Survey firms, and the integrators who equip them, map farms, quarries and power lines far from any airfield. They need a twin-motor fixed-wing mapping aircraft that one person carries in a car, puts together on site without tools, launches by hand and gets back undamaged on rough ground. Integrators fit their own camera, autopilot and radios, so these must be easy to reach and change. They also plan a sister aircraft with one motor in the nose, and an add-on for vertical take-off; the airframe should leave places for both.

Buyers already own the battery packs: 22.2 V, 22 Ah, 91 x 200 x 64 mm, 2.5 kg. The usual camera weighs 600 g, has a body of 127 x 94 x 52 mm, and looks straight down through a lens 63 mm across that stands 21 mm out of the body.

The maker builds light unmanned craft. It has moulding, machining, sheet-metal, welding, woodworking, laminating and electronics shops, and regular suppliers of castings, forgings, extrusions, rubber, textiles and standard parts.

| Target | Value |
|---|---|
| Volume | 2,000 a year |
| Each piece when taken apart | within 1.2 x 0.5 x 0.5 m |
| Take-off mass with the 600 g camera | 6 kg |
| Payload, camera included | up to 1.2 kg |
| Power in cruise | 190 W |
| Flight time with the 600 g camera | 2.4 h |
| Stall speed with the 600 g camera | at most 12 m/s |
| Gusts and turns at full payload | 3 g |
| Landing place | rough clearing 30 m across, trees round it |
| Rigging | one person, no tools |

## Design

**What the pack and the throw ask for**

The pack holds 22.2 V x 22 Ah = 488 Wh. At 190 W that is 2.6 h, so 2.4 h leaves a small reserve and no room for drag. The throw sets the wing. For 6 kg at 12 m/s and a lift coefficient of 1.25 I need 2 x 59 N / (1.225 x 144 x 1.25) = 0.53 m². I draw 2.1 m of span with a root chord of 295 mm, which gives 0.58 m².

The case sets the joints. The aircraft is 1,248 mm long, so the tail has to come off. The tailplane spans 652 mm; its halves come off too, which leaves a tail unit about 110 mm wide. Each wing is one piece, 1,028 mm long with its spars.

**Getting down in 30 m**

A belly landing loses at once: even at a glide of 1 in 10, a 10 m tree costs 100 m of ground. A parachute it is. Out of the top, its lines would stream across the fin, so the pack lies on a hatch in the belly. A hinged hatch would stay among the lines. This one has a tongue on a ledge at its rear and a servo arm under its front edge. When the arm turns away, the hatch tips, slips off and pulls the bag from the canopy. Hatch and pack weigh less than 0.3 kg; at 3 g, with friction of 0.3, the arm of 20 mm needs 9 N x 0.3 x 0.02 m = 0.05 N·m, and the servo gives 0.2.

The canopy hangs from steel hooks at the wing stubs, 70 mm ahead of the balance point and 163 mm behind it. I take 5 g for the opening, 378 N at 7.7 kg; whether the hooks' bonds bear it must still be worked out. Three foam cushions meet the ground.

**Motors clear of the camera**

Two tractor propellers on the wings leave nose and belly free. They stand 500 mm apart. A 12 inch propeller passes the body by about 10 mm; a 13 inch one would hit it. Each motor turns 550 rpm/V and its controller holds it to 21 A: 9.55 / 550 x 21 = 0.36 N·m, or about 0.35 after losses. I estimate 17 N of thrust each. Both motors draw 42 A and all else 6 A, which a 60 A battery connector carries.

A glass-filled nylon mount holds each motor, and two 3 mm plywood cheeks carry the thrust from it to the main spar.

**A foam airframe on carbon tubes**

Two thousand a year is eight aircraft each working day. Laminated shells would be light, but that is a lot of lay-up. Bead foam fused in shut moulds gives finished skins. The moulders' stock grade is dense, though, so solid wings are out. Each wing is a shell with 5 mm walls, ribs and webs, closed from below by a glued panel. The fin and cone are hollow, and slides core the tailplane. The tail's hollows have passages to breathe through in a climb.

Bending goes into tubes. Each wing has spars of 11.9 x 10 and 9.8 x 8 mm that slide into sleeves through the body. At 7.7 kg and 3 g, half the lift is 113 N; spread elliptically, it acts 446 mm from the middle. At the sleeve's mouth, 130 mm out, that makes 113 x 0.316 = 36 N·m. By stiffness the main spar takes two thirds, 24 N·m over a section modulus of 83 mm³: 290 MPa. Good carbon tube takes about twice that.

The tail slides on a tube of 13.9 x 12 mm. A tail-first touch of 60 N, 331 mm behind the joint, gives 20 N·m and 170 MPa.

**Joints that need no tools**

Screws would hold, but they need a driver and get lost in grass. Eight sprung steel hooks drop over moulded teeth instead: two for each wing, two for the tail, one for each tailplane half. A button frees each. D-sub connectors mate in the same push; the wings' have two 40 A contacts for the motor. The fittings are ASA mouldings, since their rims sit in the sun.

The elevators need no links. Each servo's shaft lies on the hinge line, and two studs slide into the elevator's horn as the tailplane half goes on.

**Control forces**

The aileron is the largest surface: 345 mm long and about 60 mm deep. In a 25 m/s dive it needs 383 Pa x 0.021 m² x 0.06 m x 0.25 = 0.12 N·m. The servo's peak of 0.34 N·m, through levers of 17 and 24 mm, gives 0.48. Elevators and rudder are smaller and use the same servo. Aileron and rudder links are M2 steel rods with ball ends; the hinges are pinned nylon.

**Balance, bays and wiring**

The battery lies right behind the nose plate, 212 mm ahead of the balance marks, to hold up the tail. Moving it 10 mm shifts the balance by 10 x 2.5 / 7.1 = 3.5 mm. The camera sits in a foam cradle over a hole in the belly, the autopilot above the parachute, and the satellite receiver under its own rear hatch. The hole, 68 mm wide, limits the cradle's height: from the rim of a front glass 44 mm across and 17 mm above the underside, the view of a 35 mm lens spreads to a radius of 22 + 17 x 0.62 = 33 mm. Two hatches with sprung bolts open the battery and camera bays.

A power board in a box between those hatches feeds both motors, a 6 V regulator for the servos, a 5 V converter for the autopilot and a regulator for the radio. Each branch has its own fuse, so a fault in one leaves the others alive. Leads run along the body's walls, and through notches in the wing's ribs. The airspeed probes read low, so each aircraft needs calibrating.

For the sister aircraft the nose has a motor seat with M3 holes, and the left flank a vented pocket for its controller. Marks over a rib 417 mm out show where a boom would go.

**Building and mending**

The body halves are fitted out while open, then glued together on pegs. Nose cap, cushions, sleeves, stub fittings and hooks follow. Wings and tail are built apart and pushed on, and the propellers go on last. Motors, servos and controllers come out by screws. The glued shells don't open again.

**Check against the brief**

- Volume: the moulds for foam and plastic suit it; the hours of gluing are to be tested.
- Packed size: met. The longest piece is a wing, 1,028 mm long and about 390 mm across its nacelle and spinner; the highest is the tail unit, about 353 mm.
- Take-off mass: missed. I estimate 7.1 kg against 6. The foam is the cause, and a lighter grade is the first thing to try. The foam parts must come out 1.1 kg lighter and, since their middle lies behind the balance point, the battery bay must be laid out anew with the pack further back. By the sums below that gives 11.5 m/s and, if the drag allows 190 W, 2.6 h, so near the targets that flights must confirm them; whether the foam parts still bear 3 g is to be tested.
- Payload: the canopy is for 6 to 8 kg, and I estimate 7.7 kg all up; the aircraft must be weighed, and over 8 kg it needs a larger canopy. Bay and straps must still prove 35 N, which is 1.2 kg at 3 g. With the usual camera I estimate the balance 5 mm behind its marks, and full payload moves it about 5 mm further aft. The pack has no room to go forward, so lighter foam must cure this; to be tested.
- Integrators' own units: missed for other cameras. Autopilot, receiver and radio sit on foam tape under the hatches. The camera cradle fits only the usual body and is glued in; other cameras need an exchangeable one, which isn't in the model yet.
- Cruise power: missed. For 6 kg I take the brief's 190 W, as the drag has yet to be worked out. Power grows with mass to the power 1.5, so 190 W becomes about 245 W.
- Flight time: missed, 488 / 245 = 2.0 h.
- Stall speed: missed narrowly, 12.5 m/s with the usual camera and 13 m/s at full payload. That makes a hard throw: 7.1 kg at 12.5 m/s carries 555 J, and it isn't shown that one person can give that. It must be measured before release; if it falls short, the buyer must be asked about a launching aid. Propellers would spin beside the thrower's hand, so the handbook has the integrator set the autopilot to keep the motors off until the aircraft has left it, and prove this with the propellers taken off before the first throw; the height this costs is to be tested.
- 3 g: the spars have margin; the glued joints and foam are to be tested.
- Landing: missed, as a blade can strike the ground; the drift and the shock are also to be tested. In 11 mm of squash at 10 g the cushions stop only 1.5 m/s, so belly and grass must take the rest. Cushions for the canopy's full sink speed, about 5 m/s, would need 130 mm of squash, and the cruise has no room for that drag. So the belly, in the lighter foam and at full payload, must pass a drop at that speed before release. The lens ends 15 mm above the belly's underside, as a cradle 12 mm lower would leave it only 3 mm; the drop must show that 15 mm is enough. Each propeller must be made to stop level before touchdown, and how is still to be worked out: neither motor nor controller feels where the blades stand. This stop, the lighter foam, the new battery bay and the exchangeable cradle aren't in the model that follows, and all four hold up its release.
- Rigging: no joint needs a tool; one person's handling is to be tested.
- Places for the sister aircraft and the add-on: provided, but their strength isn't worked out.

Other weak spots remain. A propeller that stops upright reaches 19 mm below the cushions, so a landing can cost a blade. The parachute's lines are taped to the skin and need taping again after each use.

design.py (build123d, millimetres) builds the pieces and their assembly, and ends with product, the parts list, where each made piece names the folder of its shop programs. Part 1 of 4:

FILE: design.py
"""Twin-motor mapping aircraft of moulded foam. x runs to the left wing tip, y aft from the nose, z up from the belly cushions."""

import math
from bisect import bisect
from collections import namedtuple
from functools import cache
from itertools import accumulate, pairwise

from build123d import *


DRAFT, CORE_DRAFT = 1.0, 0.6  # degrees, on moulded walls and in cored holes
GAP = 0.5  # round hatches and covers
WALL = 1.5  # injection mouldings
PLY, THIN_PLY, PLATE, SHEET = 3, 2, 2, 1  # plywood and polycarbonate
EDGE = 3.0  # trailing edges of foam

# Body: station, half width, belly, back, height of the widest line, fullness above and below it
LENGTH, NOSE_JOINT, NOSE_Z = 1248, 38, 86
TAIL_FRONT, TAIL_JOINT, TAIL_REAR = 905, 917, 923
BODY = [
    (NOSE_JOINT, 36, 50, 122, NOSE_Z, 2.0, 2.0),
    (60, 49, 42, 134, 87, 2.15, 2.2),
    (100, 65, 33, 150, 88, 2.4, 2.6),
    (142, 76, 26, 160, 88, 2.5, 2.9),
    (190, 85, 22, 167, 88, 2.6, 3.2),
    (240, 91, 20, 172, 88, 2.7, 3.4),
    (320, 95, 19, 175, 90, 2.8, 3.6),
    (420, 96, 19, 175, 92, 3.0, 3.7),
    (520, 90, 19, 172, 95, 3.2, 3.7),
    (590, 84, 20, 169, 97, 3.2, 3.6),
    (680, 76, 27, 164, 98, 3.2, 3.4),
    (766, 67, 34, 158, 98, 3.1, 3.2),
    (TAIL_FRONT, 53, 45, 149, 98, 3.0, 3.0),
    (1040, 40, 56, 139, 97, 2.8, 2.8),
    (1188, 26, 69, 128, 96, 2.6, 2.6),
    (1225, 21, 74, 122, 95, 2.4, 2.4),
    (1242, 13, 81, 110, 95, 2.2, 2.2),
    (LENGTH, 3, 91, 98, 94.5, 2.0, 2.0),
]
NOSE_CAP = [(0, 0), (12, 4), (23, 15), (36, NOSE_JOINT)]  # radius, station

# Aerofoils: share of the chord, upper and lower ordinate as shares of the thickness
CAMBERED = [(0, 0.3, 0.3), (0.004, 0.39, 0.22), (0.0125, 0.466, 0.165), (0.025, 0.556, 0.126), (0.05, 0.675, 0.08), (0.1, 0.82, 0.036), (0.15, 0.913, 0.013), (0.2, 0.965, 0.002),
            (0.3, 1, 0), (0.4, 0.974, 0), (0.5, 0.9, 0), (0.6, 0.782, 0), (0.7, 0.628, 0), (0.8, 0.446, 0), (0.9, 0.235, 0), (1, 0, 0)]
EVEN = [(share, half, -half) for share, half in [(0, 0), (0.004, 0.09), (0.0125, 0.158), (0.025, 0.218), (0.05, 0.296), (0.1, 0.39), (0.15, 0.445), (0.2, 0.478),
                                                 (0.3, 0.5), (0.4, 0.484), (0.5, 0.445), (0.6, 0.39), (0.7, 0.318), (0.8, 0.228), (0.9, 0.122), (1, 0)]]
FULL = EVEN[:9] + [(share, half, -half) for share, half in [(0.4, 0.498), (0.5, 0.49), (0.6, 0.475), (0.7, 0.45), (0.8, 0.405), (0.9, 0.28), (1, 0)]]  # round the elevator servos

# Wing: span station, leading edge, trailing edge, underside, thickness, rise of the trailing edge
SPAN, LEADING, CHORD, UNDERSIDE, THICK = 2100, 309, 295, 122, 42
STUB_END, WING_JOINT, WING_ROOT, KINK, TIP_START = 120, 135, 143, 437, 930
INCIDENCE = 0.02  # fall of the underside toward the trailing edge
WING = [(WING_ROOT, LEADING, LEADING + CHORD, UNDERSIDE, THICK, 0), (KINK, LEADING, LEADING + CHORD, UNDERSIDE, THICK, 0), (TIP_START, LEADING, 567, 129, 35, 0)]
WING_TIP = [WING[-1], (966, 314, 564, 131, 33, 2), (1008, 333, 560, 137, 27, 9), (1034, 368, 557, 143, 19, 12), (1046, 424, 555, 150, 11, 9), (SPAN / 2, 500, 554, 156, 5, 3)]
# Root fairing: span station, growth of the root section forward, aft, down, up at its crest and further up at its ends
FAIRING = [(30, 58, 42, 22, 7.5, 22), (60, 55, 40, 21, 5, 19), (78, 44, 32, 19, 3.2, 13), (86, 27, 21, 15, 2.4, 8.5), (93, 14, 13, 9, 1.8, 5), (101, 6, 8, 4, 1.1, 2.4), (110, 1.7, 3.5, 1.2, 0.5, 0.8), (STUB_END, 0, 0, 0, 0, 0)]

# Nacelles: rows as for the body
MOTOR_X, MOTOR_Z, NACELLE_FRONT, NACELLE_SEAM, NACELLE_REAR = 250, 133, 260, 338, 388
NACELLE = [(NACELLE_FRONT, 28, 105, 161, MOTOR_Z, 3.6, 3.6), (267, 32, 101, 165, MOTOR_Z, 3.3, 3.5), (284, 35.5, 98, 170, MOTOR_Z, 2.9, 3.5), (305, 36.5, 97, 172, MOTOR_Z, 2.7, 3.7),
           (335, 35.5, 97, 171, 130, 2.6, 3.9), (360, 33.5, 97.5, 165, 126, 2.5, 4.1), (NACELLE_REAR, 31.5, 98, 152, 120, 2.5, 4.3)]

# Tailplane and fin: station, leading edge, trailing edge, thickness
TAIL_Z, CONE_SEAT, STAB_JOINT, STAB_ROOT, STAB_TRAILING = 94, 34, 48.7, 62, 1240
STAB = [(STAB_ROOT, 1045, STAB_TRAILING, 21), (290, 1082, 1238, 17)]
STAB_TIP = [STAB[-1], (305, 1087, 1238, 16), (316, 1102, 1238, 13), (323, 1140, 1238, 8), (326, 1195, 1238, 4)]
FIN_FOOT = [(100, 940, 1209, 31), (135, 950, 1208, 30), (148, 963, 1207, 29), (163, 979, 1205, 27.5), (182, 990, 1203, 27)]
FIN = [FIN_FOOT[-1], (362, 1036, 1188, 20)]
FIN_FLARE = [(-14, 952, 1211, 37), (0, 952, 1211, 37), (12, 973, 1204, 26)]  # the foot spreads onto the cone; its stations are heights above the cone's back
FIN_MARKS, FIN_MARK = (148, 307), (7, 2, 1)  # chair marks over the fin's rear web: heights; length, width and depth
FIN_TIP = [FIN[-1], (378, 1042, 1187, 18.5), (390, 1054, 1186, 14), (397, 1076, 1185, 8), (399, 1110, 1185, 4)]

SHELL, REAR_SHELL, HATCH_SHELL, WING_SKIN, PANEL, RIB, TAIL_SKIN = 6, 4.2, 5, 5, 5, 5, 5
SHELL_THINS, JOINT_RING = (520, 640), (8, 9)  # stations between which the shell thins; width and length of the rings that the tail fittings are glued to
CONE_ROOM_END, CONE_FLOOR, FIN_DEEP, SKID_DEEP = 1218, (1100, 1222), 6, 3  # fin and tail support are let so far into the cone
FIN_ROOM, FIN_ROOM_ENDS, FIN_WEBS = (140, 361, 1137), (8, 25), (1054, 1096)  # floor, roof and rear wall; foam behind the leading and ahead of the trailing edge; upright webs
BREATHER, FIN_BREATHERS, WEB_BREATHERS = 4, (996, 1115), (144, 230)  # the tail's cells breathe in a climb: width, stations in the fin's tongues, heights in its rear web

# Carbon tubes: outside, bore, length. The sleeves have the bore of their mandrel, and the tubes that slide in them are ground under it
MAIN_SPAR, REAR_SPAR, MAIN_SLEEVE, REAR_SLEEVE = (11.9, 10, 900), (9.8, 8, 530), (14, 12, 260), (12, 10, 260)
TAIL_SLEEVE, TAIL_TUBE, STAB_SLEEVE, STAB_SPAR, TUBE_LEAD = (16, 14, 100), (13.9, 12, 200), (8, 6, 97.4), (5.9, 4, 250), 0.5
MAIN_AT, REAR_AT, SPAR_START = (LEADING + 70, 144), (LEADING + 215, 133), 22
TUBE_Z, TUBE_START, STAB_SPAR_Y, STAB_SPAR_START, STAB_PIN_Y = 90, 823, 1147, 10, 1068
BALANCE_Y = LEADING + 80
STAB_WINDOWS = [(1075, 1097), (1120, 1138)]
CONE_DOUBLER, CONE_BULKHEAD = (66, 34), 1017  # plywood round the tail tube's end, and the face that it is glued to
# Cores that lighten the tailplane, two ahead of its spar and one behind it: their stations at the root and at the tip
STAB_CORES = [((1057, 1068, 1086, 1108), (1096, 1099, 1102, 1106)), ((1113, 1126, 1140), (1114, 1126, 1139)), ((1154, 1177), (1155, 1177))]

# Hatches: one side of each outline as x, y, corner radius
BATTERY_HATCH = [(0, 101, 0), (110, 103, 0), (110, 252, 0), (62, 276, 30), (52, 300, 30), (52, 325, 0)]
MAIN_HATCH = [(0, 372, 0), (80, 373, 14), (80, 500, 200), (68, 570, 200), (58, 678, 16), (0, 679, 0)]
RECEIVER_HATCH = [(0, 752, 0), (45, 753, 14), (33, 842, 12), (0, 843, 0)]
CHUTE_HATCH = [(0, 592, 0), (50, 593, 12), (43, 799, 0), (0, 800, 0)]
BATTERY_SEAT, MAIN_SEAT, MAIN_SEAT_FALL, RECEIVER_SEAT, LEDGE = 124, 155, 3, 144, 11  # heights, and the main seat's slope in degrees
TONGUE, FRONT_TONGUE_Y, FRONT_TONGUE_Z, REAR_TONGUE_Y, CHUTE_TONGUE_Y = (28, 30), 109, 139, 672, 791

# Bays, front to back
NOSE_BORE, NOSE_WALL, CAP_PLUG = 60, 73.5, 10
PLATE_Z, PLATE_OUTLINE = 54, [(0, 80, 0), (31, 80, 8), (59, 136, 60), (59, 388, 6), (0, 388, 0)]
BATTERY, BATTERY_EDGE, BATTERY_Y, STRAP_Y, STRAP = (91, 200, 64), 4, 177, (150, 230), (20, 1.2)
BATTERY_STOP, STOP_Y, UNIT_PAD, UNIT_Y = (70, 24, 10), 291, (67, 62, 112), 180  # pads beside the battery: face, foot and top
XT60, XT60_PITCH, FUSE, FUSE_AT = (16, 16, 8.3), 7.2, (14, 42, 9), (52, 360)
BOX_FRONT, BOX_REAR, BOX_HALF, BOX_FLOOR, BOX_RIM = 326, 371, 56, 118, 159
BOX_Y, BOX_SLOT, BOX_SLOT_SIZE = (BOX_FRONT + BOX_REAR) / 2, 48.5, (10, 36)  # an XT60 passes each slot
COVER_HALF, COVER_EDGE, COVER_CROWN, COVER_THICK, COVER_SCREWS, COVER_SEAT = 65, 164, 175.6, 2, (121, 34), 163
POWER_BOARD, POWER_HOLES, POWER_Z = (88, 38), (81, 31), 124
SIDE_WALL, STUB_WINDOWS = 77, [(322, 346, 130, 147), (458, 488, 131, 143)]
STUB_POCKETS = [(326, 366, 93), (392, 451, 85), (456, 512, 85), (536, 560, 85)]  # front, rear and floor
PLATE_RIBS = [(127, 133), (170, 176), (212, 232), (256, 276), (300, 320), (344, 388)]  # under the battery plate's ledges; the wide ones stand over the cushions
WIRE_COVER, WIRE_COVER_AT, WIRE_SCREWS = (76, 27), (454, 99.5), [(422, 90.5), (486, 90.5)]
LENS_Y, LENS_HOLE, CAMERA, CRADLE_Z, CRADLE_FLOOR = 464, 68, (127, 94, 52), 50, 5  # the lens ends 15 above the belly's underside
CAMERA_PLATE, CAMERA_RIB, CAMERA_STRAP, CAMERA_STRAP_X = (120, 122), (4, 5), (16, 1.2), 46  # a rib's back, and the depth of its groove
BULKHEAD, CHUTE_ROOF, CHUTE_REAR = 586, 86, 817
CHUTE_PACK = [(-45, 597, 10), (45, 597, 10), (40, 752, 10), (-40, 752, 10)]
CHUTE_LEDGE, CHUTE_FLAT, CHUTE_SERVO_Y = (CHUTE_HATCH[-1][1], 43), 21.8, 574
CHUTE_RIB, CHUTE_RIB_ENDS = (10, 12), (596, 770)  # it stiffens the hatch under the pack: width and height
CHUTE_SWING, CHUTE_DROP, CHUTE_FALL = 35, 200, 800  # the hatch tips so far; its way until it is clear of the bay, and of the whole aircraft
BRIDLE_Y, BRIDLE_NOTCH, BRIDLE_LEG, BRIDLE_RISER = 705, 10, 2, 5
TRAY, TRAY_Y, TRAY_Z, TRAY_DOWELS, AUTOPILOT_X, BREAKOUT_X = (104, 84), 634, CHUTE_ROOF + 4, (4, 56, 3), -25, 27  # dowels: diameter, pitch, length
BREAKOUT, BREAKOUT_HOLES, BREAKOUT_LIFT = (44, 78), (37, 71), 5
RECEIVER_BAY, RECEIVER_Y, SHELF_Z, SHELF_POSTS = (58, 78), 798, 119.5, [(-22, 830), (22, 830)]
SURVEY_Y, SURVEY_Z, WHIP_Z = 881, 142, 176.5
BUTTON_AT, VENT_AT, VENT_TURN, VENT, VENT_HOLE = (689, 117), (88.5, 257, 79), 3.5, (86, 50), (71, 38)
CUSHION_X, CUSHION_WIDE, CUSHION_SOLE, CUSHION_TOP = 60, 24, (253, 350), (220, 394)
CUSHION_SEAT, CUSHION_SEAT_Z, CUSHION_SEAT_RISE = [(15, 200, 0), (75, 206, 26), (75, 400, 20), (15, 404, 0)], 22, 0.6  # the belly's corner is filled out over each; its rise toward the nose in degrees
REAR_CUSHION_Z, REAR_CUSHION_SOLE, REAR_CUSHION_TOP, REAR_CUSHION_HOLE, REAR_CUSHION_HOLES = 23, (842, 884), (826, 891), 4, [(851, 32), (870, 32)]
PEGS = [(62, 124), (62, 50), (690, 152), (852, 145), (852, 46)]
CONE_PEGS = [(938, 141), (1228, 95)]

# Quick joints
WING_LATCHES, TAIL_LATCH, STAB_LATCH_Y, LATCH_DEPTH = (356, 498), (50.5, 98), 1110, 2.5
HOOK_REACH, HOOK_WIDE, HOOK_THICK, HOOK_BEND, HOOK_LEG, HOOK_FOOT, HOOK_SCREW, HOOK_BAR, HOOK_BUTTON = 13.5, 8, 0.4, 1.6, 4.6, 13, 9.5, 2, 6
TOOTH_LONG, TOOTH_WIDE, TOOTH_CATCH, HOOK_HEAD, HOOK_NECK, HOOK_PLAY, HOOK_TRAVEL, BUTTON_PROUD = 2.6, 7, 0.8, 11, 4.2, 0.3, 1.4, 0.8
WING_PLUG_AT, TAIL_PLUG_Z, TAIL_PINS, PLUG_MATED = (428, 143), 118, [(-30, 68), (30, 68)], 8.3
# D-sub sizes B and E to IEC 60807: flange, screw pitch, mating shell, rear shell; the rear shell's height and depth. The holes let a pair find each other, and the windows leave room for it
WING_PLUG, TAIL_PLUG, REAR_SHELL_SIZE, PLUG_HOLE, PLUG_FLOAT = (53, 47.04, 39, 41.3), (30.8, 25, 17, 19.3), (10.7, 4), 3.05, 0.5
POWER_CONTACTS, TAIL_PIN, TAIL_LUG = 31, 5, (5, 20, 2)  # pitch of the 17W2's two large contacts; a lug's length, height and thickness

# Three hooks stand out of each stub fitting: the parachute's two, ahead of the centre of mass and behind it, and between them the one that the aircraft is balanced by
FRONT_EYE, BALANCE_EYE, REAR_EYE, EYE, EYE_WIDE, EYE_THICK, EYE_X = (319, 154.5), (BALANCE_Y, 167.7), (552, 141.6), 4, 10, 1.5, 126.5
EYE_STEPS, EYE_NOTCH, HOOK_PEG, HOOK_PEG_AT, HOOK_RING = [(300, 334), (364, 397), (512, 560)], 16, 5.2, (FRONT_EYE[0], 137.5), 3  # each is bonded to a step, and rings a peg or a sleeve

# Inside the wing
PANEL_FRONT, PANEL_LAND = 318, 4  # the panel is glued on a land all round the cells
PANEL_OUTLINE = [(WING_ROOT - 10, PANEL_FRONT, 0), (950, PANEL_FRONT, 60), (1016, 356, 12), (1016, 508, 12), (566, 520, 6), (566, 556, 6), (KINK, 566, 0), (WING_ROOT - 10, 566, 0)]
WEBS, WEB_TOOTH, WEB_PITCH, HINGE_BLOCK = (433, 478), 20, 45, (18, 18)  # webs between the spars, each a row of teeth; the foam round a hinge's slot
CHEEK_X, CHEEK_POST = 19.5, (364, 392)
BOOM_X, BOOM_SLOTS, PITOT_AT, WIRE_NOTCH = 417, (375, 527), (674, 138), (402, 430)
RIBS = [WING_ROOT + RIB / 2, *(MOTOR_X + way * (CHEEK_X + (PLY + RIB) / 2) for way in (-1, 1)), BOOM_X, 548, 645, 780, 917]
STATIC_AT = (504, 503)  # the static port lies under the wing, clear of the slipstream and the aileron
# Covers under the wing: middle, size
SMALL_COVER, JUNCTION_COVER, SERVO_COVER, ESC_COVER = ((MOTOR_X, 418), (34, 47)), ((470, 412), (65, 51)), (54, 82), ((MOTOR_X, 334), (40, 100))
ESC_BAY, ESC_SEAT, SCREW_INSET = (33, 80), 99.5, 5

# Control surfaces
AILERON, AILERON_AXIS, AILERON_HINGES, AILERON_HORN, AILERON_SWING = ((577, 526), (922, 517)), 12, (45, 168, 300), 126, 20
ELEVATOR_Y, ELEVATOR_END, ELEVATOR_HINGES, ELEVATOR_SWING, STUD_RADIUS = 1195, 263, (70, 158), 20, 12
KNUCKLE, KNUCKLE_PLAY = 3.2, 0.6  # radius of the elevator horn's bearing on the hinge line, and the room round it
RUDDER_Y, RUDDER_FOOT, RUDDER_TOP, RUDDER_HINGES, RUDDER_HORN, RUDDER_SWING, FIN_FACE = 1154, 135, 359, (32, 98, 180), 77, 25, 13
AILERON_ROD, ELEVATOR_ROD, RUDDER_ROD = (3, 29, 0.5, 300), (2, 19, -8, 176), (2, 20, 0.5, 180)  # stiffeners: diameter, behind the hinge, start, length
# Blades in both halves of a mould hold each rod, and leave slots: stations along the rod; a blade's thickness, and its reach past the rod
AILERON_CHAIRS, ELEVATOR_CHAIRS, RUDDER_CHAIRS, STAB_CHAIRS, CHAIR = (27, 155, 283), (81, 161), (47, 169), (58, 145, 235), (2, 2)
LEAF, LEAF_HIGH, LEAF_THICK, LEAF_BAR, HINGE_PIN, PIN_GRIP = 13, 6, 2, 8, (1.5, 6), 0.016
HORN_HIGH, HORN_POST, HORN_PLATE, BACKING = 12, 14, (6, 22, 16), (8, 21, 20, 1.3, 4.3)  # backing plate: from, to, width, thin and thick end
LATCH_ARM = 20
ARM_RADIUS, LINK, BALL_WIDE, BALL_REACH, ROD_ENTRY = 17, 94, 5, 14, 7
ROD, ROD_LENGTH = 2, LINK - 2 * (BALL_REACH - ROD_ENTRY)
SERVO, LATCH_SERVO = (27.4, 13, 26, 6.4), (23, 11.5, 19, 5.8)  # case length, width and height, shaft from the near end
LUG, LUG_HOLE, LUG_UNDER, ARM_TOP, ARM_THICK, SPLINE, SERVO_WIRE = 5.5, 3.05, 4.5, 6.5, 2, (4.8, 5), 1.3
SERVO_NOTCH, SERVO_SLIDE, LEAD_HIGH = (5.6, 0.7), 0.7, 3  # an elevator servo's window: its notch, and its extra length; the lead leaves the case so far above its bottom
HOLDER, HOLDER_X, HOLDER_DEEP, HOLDER_SCREWS, STRIP_X, STRIP_SCREWS, LEAD_NOTCH = (50, 55), -17, 16.5, (43, 48), -26, 34, 10

# Propulsion
MOTOR, MOTOR_SEAT, MOTOR_HOLES = (35, 40), 286, [(9.5, 0), (-9.5, 0), (0, 12.5), (0, -12.5)]  # the 19 and 25 cross of 28-size outrunners
MOUNT, MOUNT_RADIUS, MOUNT_FLOOR, MOUNT_BACK, MOUNT_TAB = 48.4, 12, 2.5, 7, 14
CROSS_RADIUS, CROSS_THICK, CROSS_TURN, INSERT, PHASE_DROP = 22, 2.5, 45, (4, 4), 15.3  # the motor's cross is screwed on from the front
PROP_SEAT, PROP_HUB, PROP_PITCH, PROP_ANGLE = 49, 11, 203.2, 30
BLADE = [(6, 12, 6), (18, 14, 5), (34, 21, 4), (55, 27, 3.3), (80, 26, 2.7), (110, 19, 2), (138, 11, 1.3), (152.4, 4, 0.8)]  # radius, chord, thickness

# Hatch latches
LATCH_Z, BOLT_WIDE, BOLT_THICK, BOLT_TAIL, BOLT_TIP, BOLT_TRAVEL, KNOB_X = 174.8, 6, 4.5, -21, 3.1, 5, -13
BOLT_RAMP, BOLT_LAND = 60, 0.3  # the lead-in's angle to the bolt's way, and the land above it
SPRING_D, SPRING_WIRE, SPRING_FITTED, SPRING_FREE = 4, 0.4, 12.5, 17

PILOT, PILOT_DEEP, CLEAR, STANDOFF = 1.7, 6.2, 2.4, (4, 6)  # holes for 2.2 tapping screws; M2 standoffs across flats and long
CLEAR_M3, HOOK_CORNER, BUTTON_PEG, PAD_CORNER, CLAMP_GRIP = 3.4, 0.5, 2, 4, 0.4
STUD_DIAMETERS, STUD_CHAMFER, STUD_LEAD = (2, 4, 3), 0.3, 0.6  # thread, collar across its flats, pin
SMA, SMA_NUT = 6.35, 1.7  # 1/4-36 antenna thread
STUD, BOARD, BOARD_CORNER = (5, 1.5, 9), 1.6, 2  # stud: thread, collar, length

# Bought units
CONTROLLER, AIRSPEED, AIRSPEED_Y, PITOT_LONG, PITOT_PROUD = (25, 68, 8.7), (24, 14, 7), -28, 64, 18
STATIC_PORT = [(8, 1), (4, 6), (2.2, 10)]  # diameter and height of its flange, stem and nipple
SERVO_REGULATOR, RADIO_REGULATOR, RADIO, RECEIVER, SERVO_PLUG = (55, 33, 13), (28, 14, 6), (52, 28, 11), (48, 48, 13), (27, 10.5, 4)
REGULATOR_Z, RADIO_Z, RADIO_REGULATOR_Z, ELEVATOR_PLUG = 86, 78, 103, (6.5, 1172)
DAMPING_PAD, BREAKOUT_Z, WHIP_BOSS, BUTTON_X, HATCH_PLATE_Y, SPRING_Z, ROD_THREAD = (40, 62, 5), TRAY_Z + WALL + BREAKOUT_LIFT, 3.5, 74.7, 597, -3.65, 9


# ---------------------------------------------------------------- curves, outlines and places

def between(rows, at):
    """The row at a station, on curves that pass through the given rows and never overshoot them."""
    steps = [b[0] - a[0] for a, b in zip(rows, rows[1:])]
    rates = [[(v - u) / h for u, v in zip(a, b)] for a, b, h in zip(rows, rows[1:], steps)]
    slopes = [rates[0], *([2 * p * q / (p + q) if p * q > 0 else 0 for p, q in zip(a, b)] for a, b in zip(rates, rates[1:])), rates[-1]]
    k = min(max(bisect([row[0] for row in rows], at) - 1, 0), len(steps) - 1)
    t, h = (at - rows[k][0]) / steps[k], steps[k]
    return tuple((1 + 2 * t) * (1 - t) ** 2 * a + t * (1 - t) ** 2 * h * p + t * t * (3 - 2 * t) * b + t * t * (t - 1) * h * q
                 for a, b, p, q in zip(rows[k], rows[k + 1], slopes[k], slopes[k + 1]))


def spread(rows, count, start=None, end=None):
    """So many rows at even steps along the skin, since a loft through uneven sections bulges."""
    start, end = start or rows[0][0], end or rows[-1][0]
    fine = [between(rows, start + (end - start) * k / 600) for k in range(601)]
    run = [0, *accumulate(math.hypot(b[0] - a[0], max(abs(v - u) for u, v in zip(a[1:4], b[1:4]))) for a, b in zip(fine, fine[1:]))]
    return [fine[0], *(fine[bisect(run, run[-1] * k / (count - 1))] for k in range(1, count - 1)), fine[-1]]


def lean(depth, angle=DRAFT):
    return abs(depth) * math.tan(math.radians(angle))


def body_wire(row, inset=0.0, draft=1.2):
    """A section of the body. Both halves lean in from the centre seam, which is their parting."""
    y, half, belly, back, widest, above, below = row
    half, belly, back = half - inset, belly + inset, back - inset
    fine = []
    for k in range(401):
        across, up = math.sin(k * math.pi / 400), math.cos(k * math.pi / 400)
        power, high = (above, back - widest) if up > 0 else (below, widest - belly)
        x = half * abs(across) ** (2 / power) if 0 < k < 400 else 0
        fine.append(Vector(x, y, widest + (high - lean(x, draft)) * math.copysign(abs(up) ** (2 / power), up)))
    run = [0, *accumulate((b - a).length for a, b in zip(fine, fine[1:]))]
    spots = [(bisect(run, s := run[-1] * k / 14) - 1, s) for k in range(1, 14)]
    points = [fine[0], *(fine[i] + (fine[i + 1] - fine[i]) * ((s - run[i]) / (run[i + 1] - run[i])) for i, s in spots), fine[-1]]
    ways = [Vector(way, 0, -lean(1, draft)).normalized() * (run[-1] / 14) for way in (1, -1)]
    left = Edge.make_spline(points, ways, parameters=list(range(15)), scale=False)
    return Wire([left, left.mirror(Plane.YZ)])


def foil(leading, trailing, thick, table=EVEN, base=0.0, rise=0.0):
    """Points of an aerofoil, from the trailing edge over the top, round the nose and back."""
    def point(share, ordinate, face):
        blunt = EDGE * max(share - 0.3, 0) / 0.7 * ((face > 0) if table is CAMBERED else face / 2)
        return leading + (trailing - leading) * share, base + thick * ordinate + blunt + rise * share ** 2
    return [point(s, upper, 1) for s, upper, _ in table[::-1]] + [point(s, lower, -1) for s, _, lower in table[1:]]


def foil_steps():
    return [-math.sqrt(row[0]) for row in CAMBERED[::-1]] + [math.sqrt(row[0]) for row in CAMBERED[1:]]


def foil_wire(plane, points):
    spots = [plane.from_local_coords(p) for p in points]
    return Wire([Edge.make_spline(spots, parameters=foil_steps()), Edge.make_line(spots[-1], spots[0])])


def wing_foil(row):
    _, leading, trailing, underside, thick, rise = row
    return [(y, z - INCIDENCE * (y - MAIN_AT[0])) for y, z in foil(leading, trailing, thick, CAMBERED, underside, rise)]


def normals(points):
    ways = [Vector(b[1] - a[1], a[0] - b[0]).normalized() for a, b in zip([points[0], *points], [*points[1:], points[-1]])]
    return [(way.X, way.Y) for way in ways]


def inside_foil(points, inset, keep=0.98):
    """An aerofoil drawn in by a wall, and ended before its faces meet."""
    line = foil_wire(Plane.XY, points).edges().sort_by(SortBy.LENGTH)[-1].geom_adaptor()
    spots = [line.Value(step * math.sqrt(keep)) for step in foil_steps()]
    spots = [(p.X(), p.Y()) for p in spots]
    return [(y - inset * ny, z - inset * nz) for (y, z), (ny, nz) in zip(spots, normals(spots))]


def foil_thickness(row, y, table=EVEN):
    leading, trailing, thick = row
    share = (y - leading) / (trailing - leading)
    _, upper, lower = between(table, share)
    return thick * (upper - lower) + EDGE * max(share - 0.3, 0) / 0.7


def blend(first, last, station):
    share = (station - first[0]) / (last[0] - first[0])
    return tuple(a + (b - a) * share for a, b in zip(first, last))


def oblong(u0, u1, v0, v1, radius=0):
    return [(u0, v0, radius), (u1, v0, radius), (u1, v1, radius), (u0, v1, radius)]


def centred(size, radius=0, middle=(0, 0)):
    return oblong(middle[0] - size[0] / 2, middle[0] + size[0] / 2, middle[1] - size[1] / 2, middle[1] + size[1] / 2, radius)


def both_sides(corners):
    return corners + [(-x, y, radius) for x, y, radius in corners[::-1] if x]


def both_ends(corners):
    return [(u, -v, radius) for u, v, radius in corners] + corners[::-1]


def corners_of(size):
    return [(u * size[0] / 2, v * size[1] / 2) for u in (-1, 1) for v in (-1, 1)]


def outline(corners, inset=0.0):
    """A closed wire through corners (u, v, radius), listed anticlockwise, drawn in by inset."""
    points, bends = [Vector(u, v) for u, v, _ in corners], []
    for before, point, after, (_, _, radius) in zip([points[-1], *points], points, [*points[1:], points[0]], corners):
        come, go = (point - before).normalized(), (after - point).normalized()
        turn = math.atan2(come.cross(go).Z, come.dot(go))
        inward = Vector(-come.Y - go.Y, come.X + go.X).normalized()
        point += inward * (inset / math.cos(turn / 2))
        radius = max(radius - math.copysign(1, turn) * inset, 0.2) if radius else 0
        back, rise = radius * abs(math.tan(turn / 2)), math.copysign(radius * (1 / math.cos(turn / 2) - 1), turn)
        bends.append((point - come * back, point + inward * rise, point + go * back, radius))
    edges = []
    for (start, middle, end, radius), following in zip(bends, [*bends[1:], bends[0]]):
        if radius:
            edges.append(Edge.make_three_point_arc(start, middle, end))
        edges.append(Edge.make_line(end, following[0]))
    return Wire(edges)


def drafted(plane, corners, depth, draft=DRAFT, inset=0.0):
    """A prism that stands on a plane and narrows by its draft."""
    if not draft:
        return Solid.extrude(plane * Face(outline(corners, inset)), plane.z_dir * depth)
    return Solid.make_loft([plane * outline(corners, inset), plane.offset(depth) * outline(corners, inset + math.copysign(lean(depth, draft), draft))], ruled=True)


def parted(plane, corners, depth, draft=DRAFT, inset=0.0):
    """A prism that narrows both ways from its parting plane."""
    ends = inset + lean(depth, draft)
    return Solid.make_loft([plane.offset(-depth) * outline(corners, ends), plane * outline(corners, inset), plane.offset(depth) * outline(corners, ends)], ruled=True)


def pin(start, way, diameter, length, draft=0.0):
    plane = Plane(Vector(start), z_dir=Vector(way))
    if draft:
        return Solid.make_cone(diameter / 2, diameter / 2 - lean(length, draft), length, plane)
    return Solid.make_cylinder(diameter / 2, length, plane)


def bore(mouth, way, diameter, depth):
    """A cored hole that has its diameter at the bottom, and widens toward its mouth."""
    return pin(Vector(mouth) - way * 0.2, way, diameter + 2 * lean(depth + 0.2, CORE_DRAFT), depth + 0.2, CORE_DRAFT)


def hexagon(across):
    return [(across / math.sqrt(3) * math.cos(k * math.pi / 3), across / math.sqrt(3) * math.sin(k * math.pi / 3), 0) for k in range(6)]


def side_plane(x=0.0):
    """Sketches on it are drawn in y and z."""
    return Plane.YZ.offset(x)


def cross_plane(y):
    """Sketches on it are drawn in x and z; its normal points forward."""
    return Plane.XZ.offset(-y)


def level(z):
    return Plane.XY.offset(z)


X, Y, Z = Vector(1, 0, 0), Vector(0, 1, 0), Vector(0, 0, 1)
SIDES = (1, -1)  # left, right


def sided(vector, side):
    vector = Vector(vector)
    return Vector(side * vector.X, vector.Y, vector.Z)


def place(origin, x=X, z=Z, side=1):
    """Where a piece stands on either side, if it is symmetric about its own XZ plane."""
    return Location(Plane(sided(origin, side), x_dir=sided(x, side), z_dir=sided(z, side)))


def flat(origin, x=X, y=Y, side=1):
    """Where a plate lies on either side; on the right it is turned over."""
    return Location(Plane(sided(origin, side), x_dir=sided(x, side), z_dir=sided(x, side).cross(sided(y, side))))


def turned_over(side):
    """One tailplane piece serves both sides."""
    return Location() if side > 0 else Pos(0, 0, 2 * TAIL_Z) * Rot(0, 180, 0)


# ---------------------------------------------------------------- the skin

@cache
def body_skin(start, end, count, inset=0.0):
    return Solid.make_loft([body_wire(row, inset) for row in spread(BODY, count, start, end)])


def fairing_wire(row):
    x, forward, aft, down, crest, ends = row
    points, grown = wing_foil(WING[0]), []
    for (y, z), (ny, nz) in zip(points, normals(points)):
        share = (y - LEADING) / CHORD
        up = crest + ends * ((share - 0.3) / (0.7 if share > 0.3 else 0.3)) ** 2
        grown.append((y + forward * min(ny, 0) + aft * share ** 3, z + nz * (up if nz > 0 else down)))
    return foil_wire(Plane.YZ.offset(x), grown)


@cache
def fuselage_skin():
    """The body from the nose cap to the tail joint, with both wing stubs."""
    stub = Solid.make_loft([fairing_wire(row) for row in spread(FAIRING, 14)])
    return body_skin(NOSE_JOINT, TAIL_FRONT, 36).fuse(stub, stub.mirror(Plane.YZ)).solid()


def wing_wire(row):
    return foil_wire(Plane.YZ.offset(row[0]), wing_foil(row))


@cache
def wing_copy(lift):
    """The wing, run on past its root and lifted: it bounds the skins from inside."""
    return Pos(0, 0, lift) * wing_skin(STUB_END)


@cache
def wing_skin(root=WING_ROOT):
    panel = Solid.make_loft([wing_wire(row) for row in [(root, *WING[0][1:]), *WING[1:]]], ruled=True)
    return panel.fuse(Solid.make_loft([wing_wire(row) for row in spread(WING_TIP, 16)])).solid()


def stab_wire(row):
    return foil_wire(Plane.YZ.offset(row[0]), foil(*row[1:], base=TAIL_Z))


@cache
def stab_skin():
    panel = Solid.make_loft([stab_wire(row) for row in STAB], ruled=True)
    return panel.fuse(Solid.make_loft([stab_wire(row) for row in spread(STAB_TIP, 12)])).solid()


def fin_wire(row):
    return foil_wire(Plane((0, 0, row[0]), (0, 1, 0), (0, 0, 1)), foil(*row[1:]))


@cache
def fin_foot():
    front, rear = (Vector(0, y, between(BODY, y)[3]) for y in FIN_FLARE[0][1:3])
    sloped = lambda row: Plane(front + Z * row[0], x_dir=rear - front, z_dir=X.cross(rear - front))
    flare = Solid.make_loft([foil_wire(sloped(row), foil(row[1] - front.Y, row[2] - front.Y, row[3])) for row in FIN_FLARE], ruled=True)
    return Solid.make_loft([fin_wire(row) for row in spread(FIN_FOOT, 20)]).fuse(flare).solid()


@cache
def fin_skin():
    tip = Solid.make_loft([fin_wire(row) for row in spread(FIN_TIP, 20)])
    return Solid.make_loft([fin_wire(row) for row in FIN], ruled=True).fuse(fin_foot(), tip).solid()


@cache
def nacelle_skin(inset=0.0):
    return Solid.make_loft([body_wire(row, inset, draft=0) for row in spread(NACELLE, 16)])


def seat_foil():
    return foil(STAB[0][1] - 4, STAB_TRAILING, 24, FULL, TAIL_Z)


@cache
def cone_skin():
    """The tail cone, with a stub on each side that ends in the tailplane's seat."""
    points = seat_foil()
    grown = lambda by: [(y + by * min(ny, 0), z + by * nz) for (y, z), (ny, nz) in zip(points, normals(points))]
    stub = Solid.make_loft([foil_wire(side_plane(x), grown(by)) for x, by in ((4, 7), (14, 4), (24, 1.8), (CONE_SEAT, 0.8))])
    recess = Solid.make_loft([foil_wire(side_plane(x), grown(by)) for x, by in ((CONE_SEAT, 0.1), (CONE_SEAT + 15, 0.4))])
    return body_skin(TAIL_REAR, LENGTH, 26).fuse(stub, stub.mirror(Plane.YZ)).cut(recess, recess.mirror(Plane.YZ)).solid()


# ---------------------------------------------------------------- where the mechanisms lie

Hinge = namedtuple("Hinge", "origin along aft out length")
Linkage = namedtuple("Linkage", "holder servo arm shaft balls sockets rod screws nuts horn backing horn_screw")


def underside(x, y):
    base = UNDERSIDE if x < KINK else blend(WING[1], WING[2], x)[3]
    return Vector(x, y, base - INCIDENCE * (y - MAIN_AT[0]))


def root_skin(y):
    """Heights of the lower and the upper face of the wing's root."""
    share, base = (y - LEADING) / CHORD, underside(WING_ROOT, y).Z
    _, upper, lower = between(CAMBERED, share)
    return base + THICK * lower, base + THICK * upper + EDGE * max(share - 0.3, 0) / 0.7


def under_plane(x, y):
    """On the wing's flat underside, with its normal up into the wing."""
    origin = underside(x, y)
    span, chord = underside(x + 1, y) - origin, underside(x, y + 1) - origin
    return Plane(origin, x_dir=span, z_dir=span.cross(chord))


def aileron_hinge(side=1):
    up = under_plane(*AILERON[0]).z_dir
    inner, outer = (underside(*end) + up * AILERON_AXIS for end in AILERON)
    along = (outer - inner).normalized()
    return Hinge(*(sided(v, side) for v in (inner, along, up.cross(along), -up)), (outer - inner).length)


def elevator_hinge(side=1):
    return Hinge(sided((STAB_ROOT, ELEVATOR_Y, TAIL_Z), side), X * side, Y, Z, ELEVATOR_END - STAB_ROOT)


def rudder_hinge():
    return Hinge(Vector(0, RUDDER_Y, RUDDER_FOOT), Z, Y, -X, RUDDER_TOP - RUDDER_FOOT)


def leaves(hinge, stations, facing=1):
    return [place(hinge.origin + hinge.along * station, hinge.aft, hinge.out * facing) for station in stations]


def stiffener_place(hinge, rod):
    """The rod lies midway between the faces, which on an aileron is below the hinge line."""
    _, behind, start, _ = rod
    sunk = AILERON_AXIS - 5.8 if rod is AILERON_ROD else 0
    return place(hinge.origin + hinge.aft * behind + hinge.along * start + hinge.out * sunk, hinge.aft, hinge.along)


def linkage(hinge, station, face, skin, wedge, through):
    """Servo, rod and horn of one surface. face, skin: from the hinge line out to the servo cover and to the horn's seat; wedge: that seat's slope; through: the surface's thickness at the horn."""
    along, aft, out = hinge.along, hinge.aft, hinge.out
    origin, beside = hinge.origin + along * station, (BALL_WIDE + ARM_THICK) / 2
    horn_aft, horn_out = (a * math.cos(wedge) + b * math.sin(wedge) for a, b in ((aft, -out), (out, aft)))
    horn = origin + out * skin - along * beside
    horn_ball = horn + horn_out * HORN_HIGH + along * beside
    sunk = SHEET + HOLDER_DEEP - SERVO[1] / 2
    rise = face - sunk + ARM_RADIUS - (horn_ball - origin).dot(out)
    arm_ball = horn_ball + out * rise - aft * math.sqrt(LINK ** 2 - rise ** 2)
    shaft, way = arm_ball - out * ARM_RADIUS, (horn_ball - arm_ball).normalized()
    case = shaft - along * (ARM_TOP + BALL_WIDE / 2)
    backing = horn - horn_out * (through - (BACKING[3] + BACKING[4]) / 2)
    return Linkage(holder=place(shaft + aft * (SERVO[0] / 2 - SERVO[3]) + out * (sunk - SHEET), along, out), servo=place(case, -aft, along), arm=place(case, out, along), shaft=shaft,
                   balls=[place(ball, way, along) for ball in (arm_ball, horn_ball)], sockets=[place(arm_ball, way, along), place(horn_ball, -way, along)],
                   rod=place(arm_ball + way * (BALL_REACH - ROD_ENTRY), along, way),
                   screws=[place(ball + along * (BALL_WIDE / 2), way, along) for ball in (arm_ball, horn_ball)],
                   nuts=[place(ball - along * (BALL_WIDE / 2 + ARM_THICK), aft, -along) for ball in (arm_ball, horn_ball)],
                   horn=place(horn, horn_aft, horn_out), backing=place(backing, horn_aft, -horn_out), horn_screw=place(backing + horn_aft * HORN_POST - horn_out * 1.2, horn_aft, -horn_out))


@cache
def aileron_linkage(side=1):
    hinge = aileron_hinge()
    post = hinge.origin + hinge.along * AILERON_HORN + hinge.aft * HORN_POST
    _, leading, trailing, _, thick, _ = blend(WING[1], WING[2], post.X)
    return linkage(aileron_hinge(side), AILERON_HORN, AILERON_AXIS, AILERON_AXIS, 0, foil_thickness((leading, trailing, thick), post.Y, CAMBERED))


@cache
def rudder_linkage():
    row = blend(*FIN, RUDDER_FOOT + RUDDER_HORN)[1:]
    front, middle, rear = (foil_thickness(row, RUDDER_Y + y) for y in (HORN_PLATE[0], HORN_POST, HORN_PLATE[1]))
    slope = (front - rear) / 2 / (HORN_PLATE[1] - HORN_PLATE[0])
    return linkage(rudder_hinge(), RUDDER_HORN, FIN_FACE, middle / 2 + slope * HORN_POST, math.atan(slope), middle)


def wing_latches(side=1):
    """Each latch's origin lies on the back of the floor that its hook catches behind; its x runs toward the module that comes off, its z to the button."""
    top = lambda y: root_skin(y)[1]
    ways = [Vector(0, top(y - 1) - top(y + 1), 2).normalized() for y in WING_LATCHES]
    return [place(Vector(STUB_END, y, top(y)) - way * LATCH_DEPTH, X, way, side) for y, way in zip(WING_LATCHES, ways)]


def tail_latches():
    return [place((TAIL_LATCH[0], TAIL_FRONT, TAIL_LATCH[1]), Y, X, side) for side in SIDES]


def stab_latch(side=1):
    return place((CONE_SEAT, STAB_LATCH_Y, TAIL_Z + HOOK_SCREW), X, Z, side)


def wing_plug(side=1, way=1):
    """The back of a connector's flange: way 1 on the fuselage, -1 on the module."""
    return place(((STUB_END + WING_ROOT - way * PLUG_MATED) / 2, *WING_PLUG_AT), Y, X * way, side)


def tail_plug(way=1):
    return place((0, (TAIL_FRONT + TAIL_REAR - way * PLUG_MATED) / 2, TAIL_PLUG_Z), X, Y * way)


def motor_place(side=1, angle=0):
    """Its z is the line of thrust."""
    return place((MOTOR_X, MOTOR_SEAT, MOTOR_Z), Z * math.cos(math.radians(angle)) + X * math.sin(math.radians(angle)), -Y, side)


def elevator_servo(side=1, x=Y):
    return place((CONE_SEAT + WALL + LUG_UNDER, ELEVATOR_Y, TAIL_Z), x, X, side)


def chute_servo(x=X):
    return place((0, CHUTE_SERVO_Y, CHUTE_FLAT - THIN_PLY + ARM_TOP - ARM_THICK), x, -Z)


def lug_holes(servo):
    length, _, _, shaft = servo
    return [(shaft + LUG_HOLE, 0), (shaft - length - LUG_HOLE, 0)]


def hatch_latches():
    return [place((0, BOX_FRONT - 1 - GAP, LATCH_Z), Y), place((0, BOX_REAR + 1 + GAP, LATCH_Z), -Y)]


def main_seat():
    return Plane((0, BOX_REAR, MAIN_SEAT), x_dir=X, z_dir=(0, math.sin(math.radians(MAIN_SEAT_FALL)), math.cos(math.radians(MAIN_SEAT_FALL))))


def vent_plane():
    turn = math.radians(VENT_TURN)
    return Plane(VENT_AT, x_dir=(math.sin(turn), math.cos(turn), 0), z_dir=(math.cos(turn), -math.sin(turn), 0))


def cushion_plane():
    """The underside of the left cushion's seat, with its normal up into the belly."""
    return Plane((CUSHION_X, sum(CUSHION_TOP) / 2, CUSHION_SEAT_Z), z_dir=(-lean(1), lean(1, CUSHION_SEAT_RISE), 1))


def cover_holes(size):
    return corners_of([side - 2 * SCREW_INSET for side in size])


def servo_bay():
    """The plane of the left aileron's servo cover; the holder lies at its rear and the airspeed module at its front."""
    hinge, holder = aileron_hinge(), aileron_linkage().holder.position
    middle = holder + hinge.along * HOLDER_X - hinge.aft * ((SERVO_COVER[1] - HOLDER[1]) / 2 - 1.5) + hinge.out * SHEET
    return Plane(middle, x_dir=hinge.along, z_dir=-hinge.out)


def servo_cover_holes():
    """Two screws into standoffs in front, two into the holder behind."""
    reach = (SERVO_COVER[1] - HOLDER[1]) / 2 - 1.5 + HOLDER_SCREWS[1] / 2
    return [(u * HOLDER_SCREWS[0] / 2, v * reach) for v in (-1, 1) for u in (-1, 1)]


def esc_plane():
    return Plane((*ESC_COVER[0], ESC_SEAT - SHEET))


def wing_standoffs():
    """The outer face of each standoff under the left wing: junction, small, servo and controller covers."""
    bays = [(under_plane(*middle), cover_holes(size)) for middle, size in (JUNCTION_COVER, SMALL_COVER)]
    bays += [(servo_bay(), servo_cover_holes()[:2]), (esc_plane(), cover_holes((ESC_BAY[0], ESC_COVER[1][1])))]
    return [Plane(plane.from_local_coords((u, v, SHEET)), x_dir=plane.x_dir, z_dir=plane.z_dir) for plane, holes in bays for u, v in holes]


# ---------------------------------------------------------------- foam: fuselage

def battery_opening(inset=0.0):
    return drafted(level(BATTERY_SEAT), both_sides(BATTERY_HATCH), 60, -DRAFT / 2, inset)


def main_opening(inset=0.0, below=0.0, high=40):
    return drafted(main_seat().offset(-below), both_sides([(x, y - BOX_REAR, r) for x, y, r in MAIN_HATCH]), high, -DRAFT, inset)


def receiver_opening(inset=0.0):
    return drafted(level(RECEIVER_SEAT), both_sides(RECEIVER_HATCH), 30, -DRAFT, inset)


def chute_opening(inset=0.0):
    return drafted(level(62), both_sides(CHUTE_HATCH), -55, -DRAFT / 2, inset + 0.3)


def belly_openings(grow=0.0):
    """The lens hole, and the window of the parachute latch."""
    return [pin((0, LENS_Y, 10), Z, LENS_HOLE + 2 * grow, 30), drafted(side_plane(-1), centred((14, 30), 0, (CHUTE_SERVO_Y, 20)), 25, inset=-grow)]


def deck_openings(grow=0.0):
    """The distribution box's slot, and the survey antenna's well."""
    return [drafted(side_plane(-1), oblong(BOX_FRONT - 3, BOX_REAR + 4.5, BOX_RIM - WALL - 1.1, 190), COVER_HALF + GAP + 1 + grow, inset=-grow), pin((0, SURVEY_Y, SURVEY_Z - 12), Z, 14, 12),
            pin((0, SURVEY_Y, SURVEY_Z), Z, 28 + 2 * grow, 20)]


def reinforcement_outline():
    (main_y, main_z), (rear_y, rear_z) = MAIN_AT, REAR_AT
    return [(main_y - 13, 50, 3), (main_y + 18, 50, 3), (main_y + 18, 114, 3), (rear_y + 10, 114, 3), (rear_y + 10, rear_z + 9.5, 6), (rear_y - 12, rear_z + 9.5, 4), (rear_y - 22, 130, 3),
            (main_y + 18, 130, 3), (main_y + 14, main_z + 10, 5), (main_y - 11, main_z + 10, 5), (main_y - 11, 116, 2), (main_y - 13, 110, 2)]


def joint_ring(start, end):
    """The opening in the ring that a tail fitting is glued to."""
    return body_skin(start - 1, end + 1, 2, JOINT_RING[0])

@cache
def fuselage_room():
    """The inside of a half: a shell that thins toward the tail, less the ledges, pads and bulkheads that stand on it."""
    stand = lambda x, *corners: drafted(side_plane(x), oblong(*corners), 100 - x, -DRAFT / 2)
    shell = lambda y: between([(0, SHELL), (SHELL_THINS[0], SHELL), (SHELL_THINS[1], REAR_SHELL), (LENGTH, REAR_SHELL)], y)[1]
    (back, groove), (pad_x, pad_foot, pad_top) = CAMERA_RIB, UNIT_PAD
    ledges = [stand(48, PLATE_RIBS[0][0], PLATE_RIBS[-1][1], PLATE_Z - RIB - 0.15, PLATE_Z - 0.15), *[stand(48, *rib, 10, PLATE_Z - 1) for rib in PLATE_RIBS],  # battery plate
              stand(-1, NOSE_WALL - 5, BATTERY_HATCH[1][1] + 1, FRONT_TONGUE_Z + 0.2, 180), stand(pad_x, UNIT_Y - 28, UNIT_Y + 28, pad_foot, pad_top),
              stand(BOX_HALF, BOX_FRONT, BOX_REAR + 2, 146, 185),  # distribution box
              stand(SIDE_WALL, MAIN_AT[0] - 15, MAIN_AT[0] + 20, 40, 160), stand(SIDE_WALL, MAIN_AT[0], REAR_AT[0] + 12, 110, 160), stand(SIDE_WALL, MAIN_AT[0], 494, 85, 96),  # the wire channel runs between these
              *[stand(-1, *sorted(LENS_Y + way * (CAMERA_PLATE[1] / 2 + reach) for reach in (back, -groove)), 10, CRADLE_Z + back) for way in SIDES],
              stand(-1, CHUTE_SERVO_Y - 13, BULKHEAD + 2, 10, chute_servo().position.Z + LUG_UNDER - 0.2),
              stand(-1, BULKHEAD + 0.5, BULKHEAD + 5.5, 10, TRAY_Z - 2), stand(-1, BULKHEAD + 0.5, CHUTE_REAR - 1, CHUTE_ROOF, TRAY_Z - 0.3),
              stand(-1, CHUTE_LEDGE[0] - 3, CHUTE_REAR - 2, 20, CHUTE_LEDGE[1] - 0.1), stand(-1, CHUTE_REAR - 5, CHUTE_REAR - 0.1, 20, 106),
              stand(-1, PEGS[-1][0] - 9, PEGS[-1][0] + 9, 20, PEGS[-1][1] + 5),  # over the rear cushion
              stand(-1, 680, 700, 140, 180), stand(-1, 745, TAIL_FRONT, RECEIVER_SEAT - 5, 180), stand(-1, SURVEY_Y - 21, TAIL_FRONT, SURVEY_Z - 6, 180),
              drafted(vent_plane().offset(8), centred(VENT, 5), -13, -DRAFT, -4),
              stand(27, RECEIVER_Y - 42, RECEIVER_Y + 42, SHELF_Z - 3.5, SHELF_Z - 0.1)]
    (front, front_z), (rear, rear_z) = ((y, MAIN_SEAT - lean(y - BOX_REAR, MAIN_SEAT_FALL) - SHELL + GAP) for y in (MAIN_AT[0] + 18, MAIN_HATCH[-1][1] + 8))
    rim = drafted(side_plane(-1), [(front, front_z, 0), (rear, rear_z, 0), (rear, 190, 0), (front, 190, 0)], 101, -DRAFT / 2).cut(main_opening(LEDGE, 8, 60))
    inside = Solid.make_loft([body_wire(row, shell(row[0])) for row in spread(BODY, 30, NOSE_WALL, TAIL_FRONT - JOINT_RING[1])])
    return inside.cut(*ledges).cut(rim)


def stub_pockets():
    """They lighten a stub from its end, on both sides of each sleeve; the stub fitting closes them."""
    def section(front, rear):
        stations = (front, (front + rear) / 2, rear)
        return [(y, root_skin(y)[0] + RIB, 2.5) for y in (front, rear)] + [(y, root_skin(y)[1] - RIB, 2.5 if y in (front, rear) else 60) for y in stations[::-1]]
    return [drafted(side_plane(STUB_END + 0.5), section(front, rear), floor - STUB_END - 0.5, DRAFT / 2) for front, rear, floor in STUB_POCKETS]


def latch_pocket(latch, deep=6):
    return latch * drafted(side_plane(1), oblong(-HOOK_HEAD / 2 - 1, HOOK_HEAD / 2 + 1, -8, -3, 1), -deep)


def standoff_pocket(seat):
    """It has room for glue and a lead-in, and its floor sets the standoff's depth."""
    across, deep = STANDOFF
    return drafted(seat.offset(-2), hexagon(across + 0.1), deep + 2, 0).fuse(drafted(seat.offset(-0.2), hexagon(across + 1.2), 0.9, 35))


def leaf_slots(leaves, way, through=False):
    """Slots for the T-shaped leaves, and room for the knuckles; way is -1 on the fixed side."""
    floor, half, bar = -30 if through else -LEAF_HIGH / 2, LEAF_THICK / 2, LEAF_BAR / 2
    tee = [(0, -half, 0), (LEAF - 2, -half, 0), (LEAF - 2, -bar, 0), (LEAF, -bar, 0), (LEAF, bar, 0), (LEAF - 2, bar, 0), (LEAF - 2, half, 0), (0, half, 0)]
    knuckle = drafted(level(-30), oblong(-3, 6, -3.1, 3.1) if way < 0 else oblong(-3, 3.8, -3.6, 3.6), 60, 0)
    slot = drafted(level(floor), tee, 30 - floor, 0).fuse(knuckle)
    return [leaf * Rot(0, 0, 90 - 90 * way) * slot for leaf in leaves]


def pegs(spots, way):
    """Pegs on the left half (way -1) enter sockets in the right one."""
    return [drafted(side_plane(-way), centred((10, 3.6), 1.2, spot), way * (5.5 if way > 0 else 5), 2, -0.1 * (way > 0)) for spot in spots]


def cushion_seat():
    return drafted(level(10), CUSHION_SEAT, 36, 0).split(cushion_plane())


@cache
def fuselage_half():
    with BuildPart() as half:
        add(fuselage_skin())
        split(bisect_by=Plane.YZ)
        add(cushion_seat())
        add(fuselage_room(), mode=Mode.SUBTRACT)
        for opening in (battery_opening(), main_opening(), main_opening(LEDGE, 8, 20), receiver_opening(), chute_opening(), *belly_openings(), *deck_openings()):
            add(opening, mode=Mode.SUBTRACT)
        add([pin((0, NOSE_JOINT - 1, NOSE_Z), Y, NOSE_BORE, NOSE_WALL - NOSE_JOINT + 2),
             *[drafted(side_plane(60), oblong(*window, 5), 70, 0) for window in STUB_WINDOWS], *stub_pockets(),
             drafted(side_plane(-1), oblong(REAR_TONGUE_Y - 20, REAR_TONGUE_Y + 19, 125, 138.9), 16), drafted(side_plane(-1), oblong(REAR_TONGUE_Y - 20, MAIN_HATCH[-1][1] - 0.3, 125, 145), 16),
             drafted(level(RECEIVER_SEAT - 9), centred(RECEIVER_BAY, 6, (0, RECEIVER_Y)), 12, 0),
             drafted(side_plane(-1), oblong(738, 762, 130, RECEIVER_SEAT + 0.2), 11),
             drafted(side_plane(-1), oblong(SURVEY_Y - 17, SURVEY_Y + 17, SURVEY_Z - PLATE, SURVEY_Z), 18, 0),
             drafted(level(CHUTE_FLAT + GAP), oblong(-16, 16, CHUTE_SERVO_Y, 600), -8, 0)], mode=Mode.SUBTRACT)  # the hatch plate lifts clear of the latch arm
        # Room for the battery's front corners, grooves for the camera plate, and holes for the avionics tray's dowels
        add(Pos(0, BATTERY_Y, PLATE_Z + PLATE - GAP) * make_battery(GAP), mode=Mode.SUBTRACT)
        add([drafted(side_plane(CAMERA_PLATE[0] / 2 + 0.1), centred((CAMERA_PLATE[1], PLY), 0, (LENS_Y, CRADLE_Z - PLY / 2)), -62, -DRAFT / 2),
             *[pin((0, TRAY_Y + way * TRAY_DOWELS[1] / 2, CHUTE_ROOF - 1), Z, TRAY_DOWELS[0] + 0.1, 6) for way in SIDES]], mode=Mode.SUBTRACT)
        # Seats of the sleeves, the reinforcement and the wing joint
        add([drafted(side_plane(SIDE_WALL), reinforcement_outline(), -20, -DRAFT, -0.3),
             drafted(side_plane(SIDE_WALL), oblong(MAIN_AT[0] - 12, MAIN_AT[0] + 18, 140, 161), -SIDE_WALL - 1, 0)], mode=Mode.SUBTRACT)
        add([pin((60, *MAIN_AT), X, MAIN_SLEEVE[0], 70), pin((60, *REAR_AT), X, REAR_SLEEVE[0], 70), drafted(side_plane(60), centred((WING_PLUG[2] + 5, 16), 4, (WING_PLUG_AT[0], WING_PLUG_AT[1] - 3)), 70, 0),
             *[latch_pocket(latch) for latch in wing_latches()], *[standoff_pocket(Plane((SIDE_WALL, *spot), Y, X)) for spot in WIRE_SCREWS]], mode=Mode.SUBTRACT)
        # Tail joint
        add(joint_ring(TAIL_FRONT - JOINT_RING[1], TAIL_FRONT).cut(drafted(level(SURVEY_Z - 6), oblong(-60, 60, 800, 1000), 30, 0)), mode=Mode.SUBTRACT)
        add([tail_latches()[0] * drafted(side_plane(1), oblong(-HOOK_HEAD / 2 - 1, HOOK_HEAD / 2 + 1, -12, -3), -6, 0), pin((50, *BUTTON_AT), X, 7, 40)], mode=Mode.SUBTRACT)
    return half.part


def make_left_fuselage():
    with BuildPart() as half:
        add(fuselage_half())
        add(pegs(PEGS, -1))
        add([drafted(vent_plane(), centred(VENT, 5), 12, -DRAFT, -0.2), drafted(vent_plane().offset(1), centred(VENT_HOLE, 4), -14, 0)], mode=Mode.SUBTRACT)
    return half.part


def make_right_fuselage():
    with BuildPart() as half:
        add(fuselage_half())
        add(pegs(PEGS, 1), mode=Mode.SUBTRACT)
        mirror(about=Plane.YZ, mode=Mode.REPLACE)
    return half.part


def make_nose_cap():
    """Its axis is y, with the tip at the origin."""
    plug, end = NOSE_BORE / 2 - 0.05, NOSE_JOINT + CAP_PLUG
    with BuildPart() as cap:
        with BuildSketch():
            with BuildLine():
                Spline(*NOSE_CAP, tangents=[(1, 0), (0.5, 0.87)])
                Polyline(NOSE_CAP[-1], (plug, NOSE_JOINT), (plug - lean(CAP_PLUG), end), (plug - 6, end), (plug - 7, NOSE_JOINT - 6), (8, 14), (0, 14), NOSE_CAP[0])
            make_face()
        revolve(axis=Axis.Y)
    return cap.part


def latch_outline():
    return [(-37, -15, 4), (-7, -15, 4), (-7, -5, 0), (0, -5, 0), (0, 5, 0), (-7, 5, 0), (-7, 15, 4), (-37, 15, 4)]


def latch_bed(latch):
    """A pad under the hatch, and the recess in it for the latch housing."""
    recess = drafted(level(-WALL), latch_outline(), 5, 0, -0.2).fuse(drafted(level(-6.6), oblong(-35.2, 2, -4.8, 4.8), 6, 0))
    return latch * drafted(level(-10.5), oblong(-40, 3, -10, 10, 3), 12, -3), latch * recess


def make_battery_hatch():
    pad, recess = latch_bed(hatch_latches()[0])
    tongue_pad = drafted(level(FRONT_TONGUE_Z), centred((TONGUE[0] + 2, TONGUE[1] + 2), 3, (0, FRONT_TONGUE_Y)), 20, -3)
    with BuildPart() as hatch:
        add(fuselage_skin())
        add(battery_opening(GAP), mode=Mode.INTERSECT)
        add(body_skin(90, 340, 12, HATCH_SHELL + 0.5).cut(pad, tongue_pad), mode=Mode.SUBTRACT)
        add(recess, mode=Mode.SUBTRACT)
    return hatch.part


def make_main_hatch():
    pad, recess = latch_bed(hatch_latches()[1])
    tongue_pad = drafted(level(130), centred((TONGUE[0] + 2, TONGUE[1] + 2), 3, (0, REAR_TONGUE_Y)), 40, -3)
    with BuildPart() as hatch:
        add(fuselage_skin())
        add(main_opening(GAP), mode=Mode.INTERSECT)
        hollow = drafted(main_seat().offset(40), both_sides([(x, y - BOX_REAR, r) for x, y, r in MAIN_HATCH]), -45, -DRAFT, 8)
        add((body_skin(360, 690, 12, HATCH_SHELL) & hollow).cut(pad, tongue_pad), mode=Mode.SUBTRACT)
        add(recess, mode=Mode.SUBTRACT)
    return hatch.part


def make_receiver_hatch():
    with BuildPart() as hatch:
        add(body_skin(740, 860, 6))
        add(receiver_opening(GAP), mode=Mode.INTERSECT)
        add([pin((*post, RECEIVER_SEAT - 1), Z, 4.6, 20) for post in SHELF_POSTS], mode=Mode.SUBTRACT)
        add(drafted(level(RECEIVER_SEAT - 1), centred((42, 56), 6, (0, RECEIVER_Y - 5)), 7, 10), mode=Mode.SUBTRACT)
    return hatch.part


def chute_rib():
    """It runs along the hatch's inside, from over the plate nearly to the tongue, and its back follows the belly."""
    wide, high = CHUTE_RIB
    return drafted(level(CHUTE_LEDGE[1] + high), oblong(-wide / 2, wide / 2, *CHUTE_RIB_ENDS, 3), -35, -DRAFT).cut(body_skin(575, 815, 10, HATCH_SHELL + high))


def make_chute_hatch():
    """Its tongue lies on a ledge at the rear; the bridle leaves by a notch in its left edge."""
    y, z = CHUTE_LEDGE
    edge = blend(*[(station, x) for x, station, _ in CHUTE_HATCH[1:3]], BRIDLE_Y)[1]
    with BuildPart() as hatch:
        add(body_skin(580, 810, 10))
        add(chute_opening(0.8), mode=Mode.INTERSECT)
        add(body_skin(575, 815, 10, HATCH_SHELL).cut(drafted(level(z), centred((TONGUE[0] + 2, TONGUE[1] + 2), 3, (0, CHUTE_TONGUE_Y)), -20, -3), chute_rib()), mode=Mode.SUBTRACT)
        add(drafted(side_plane(-60), [(y - 13, z - 13, 0), (y + 9, z - 13, 0), (y + 9, z + 30, 0), (y - 2, z + 30, 0), (y - 2, z - 2, 0)], 120, 0), mode=Mode.SUBTRACT)  # room to tip
        add([drafted(level(CHUTE_FLAT), oblong(-16, 16, 585, 611), -8, 0), drafted(level(20), centred((2 * BRIDLE_NOTCH, BRIDLE_NOTCH), 4, (edge, BRIDLE_Y)), 30, 0)], mode=Mode.SUBTRACT)
    return hatch.part
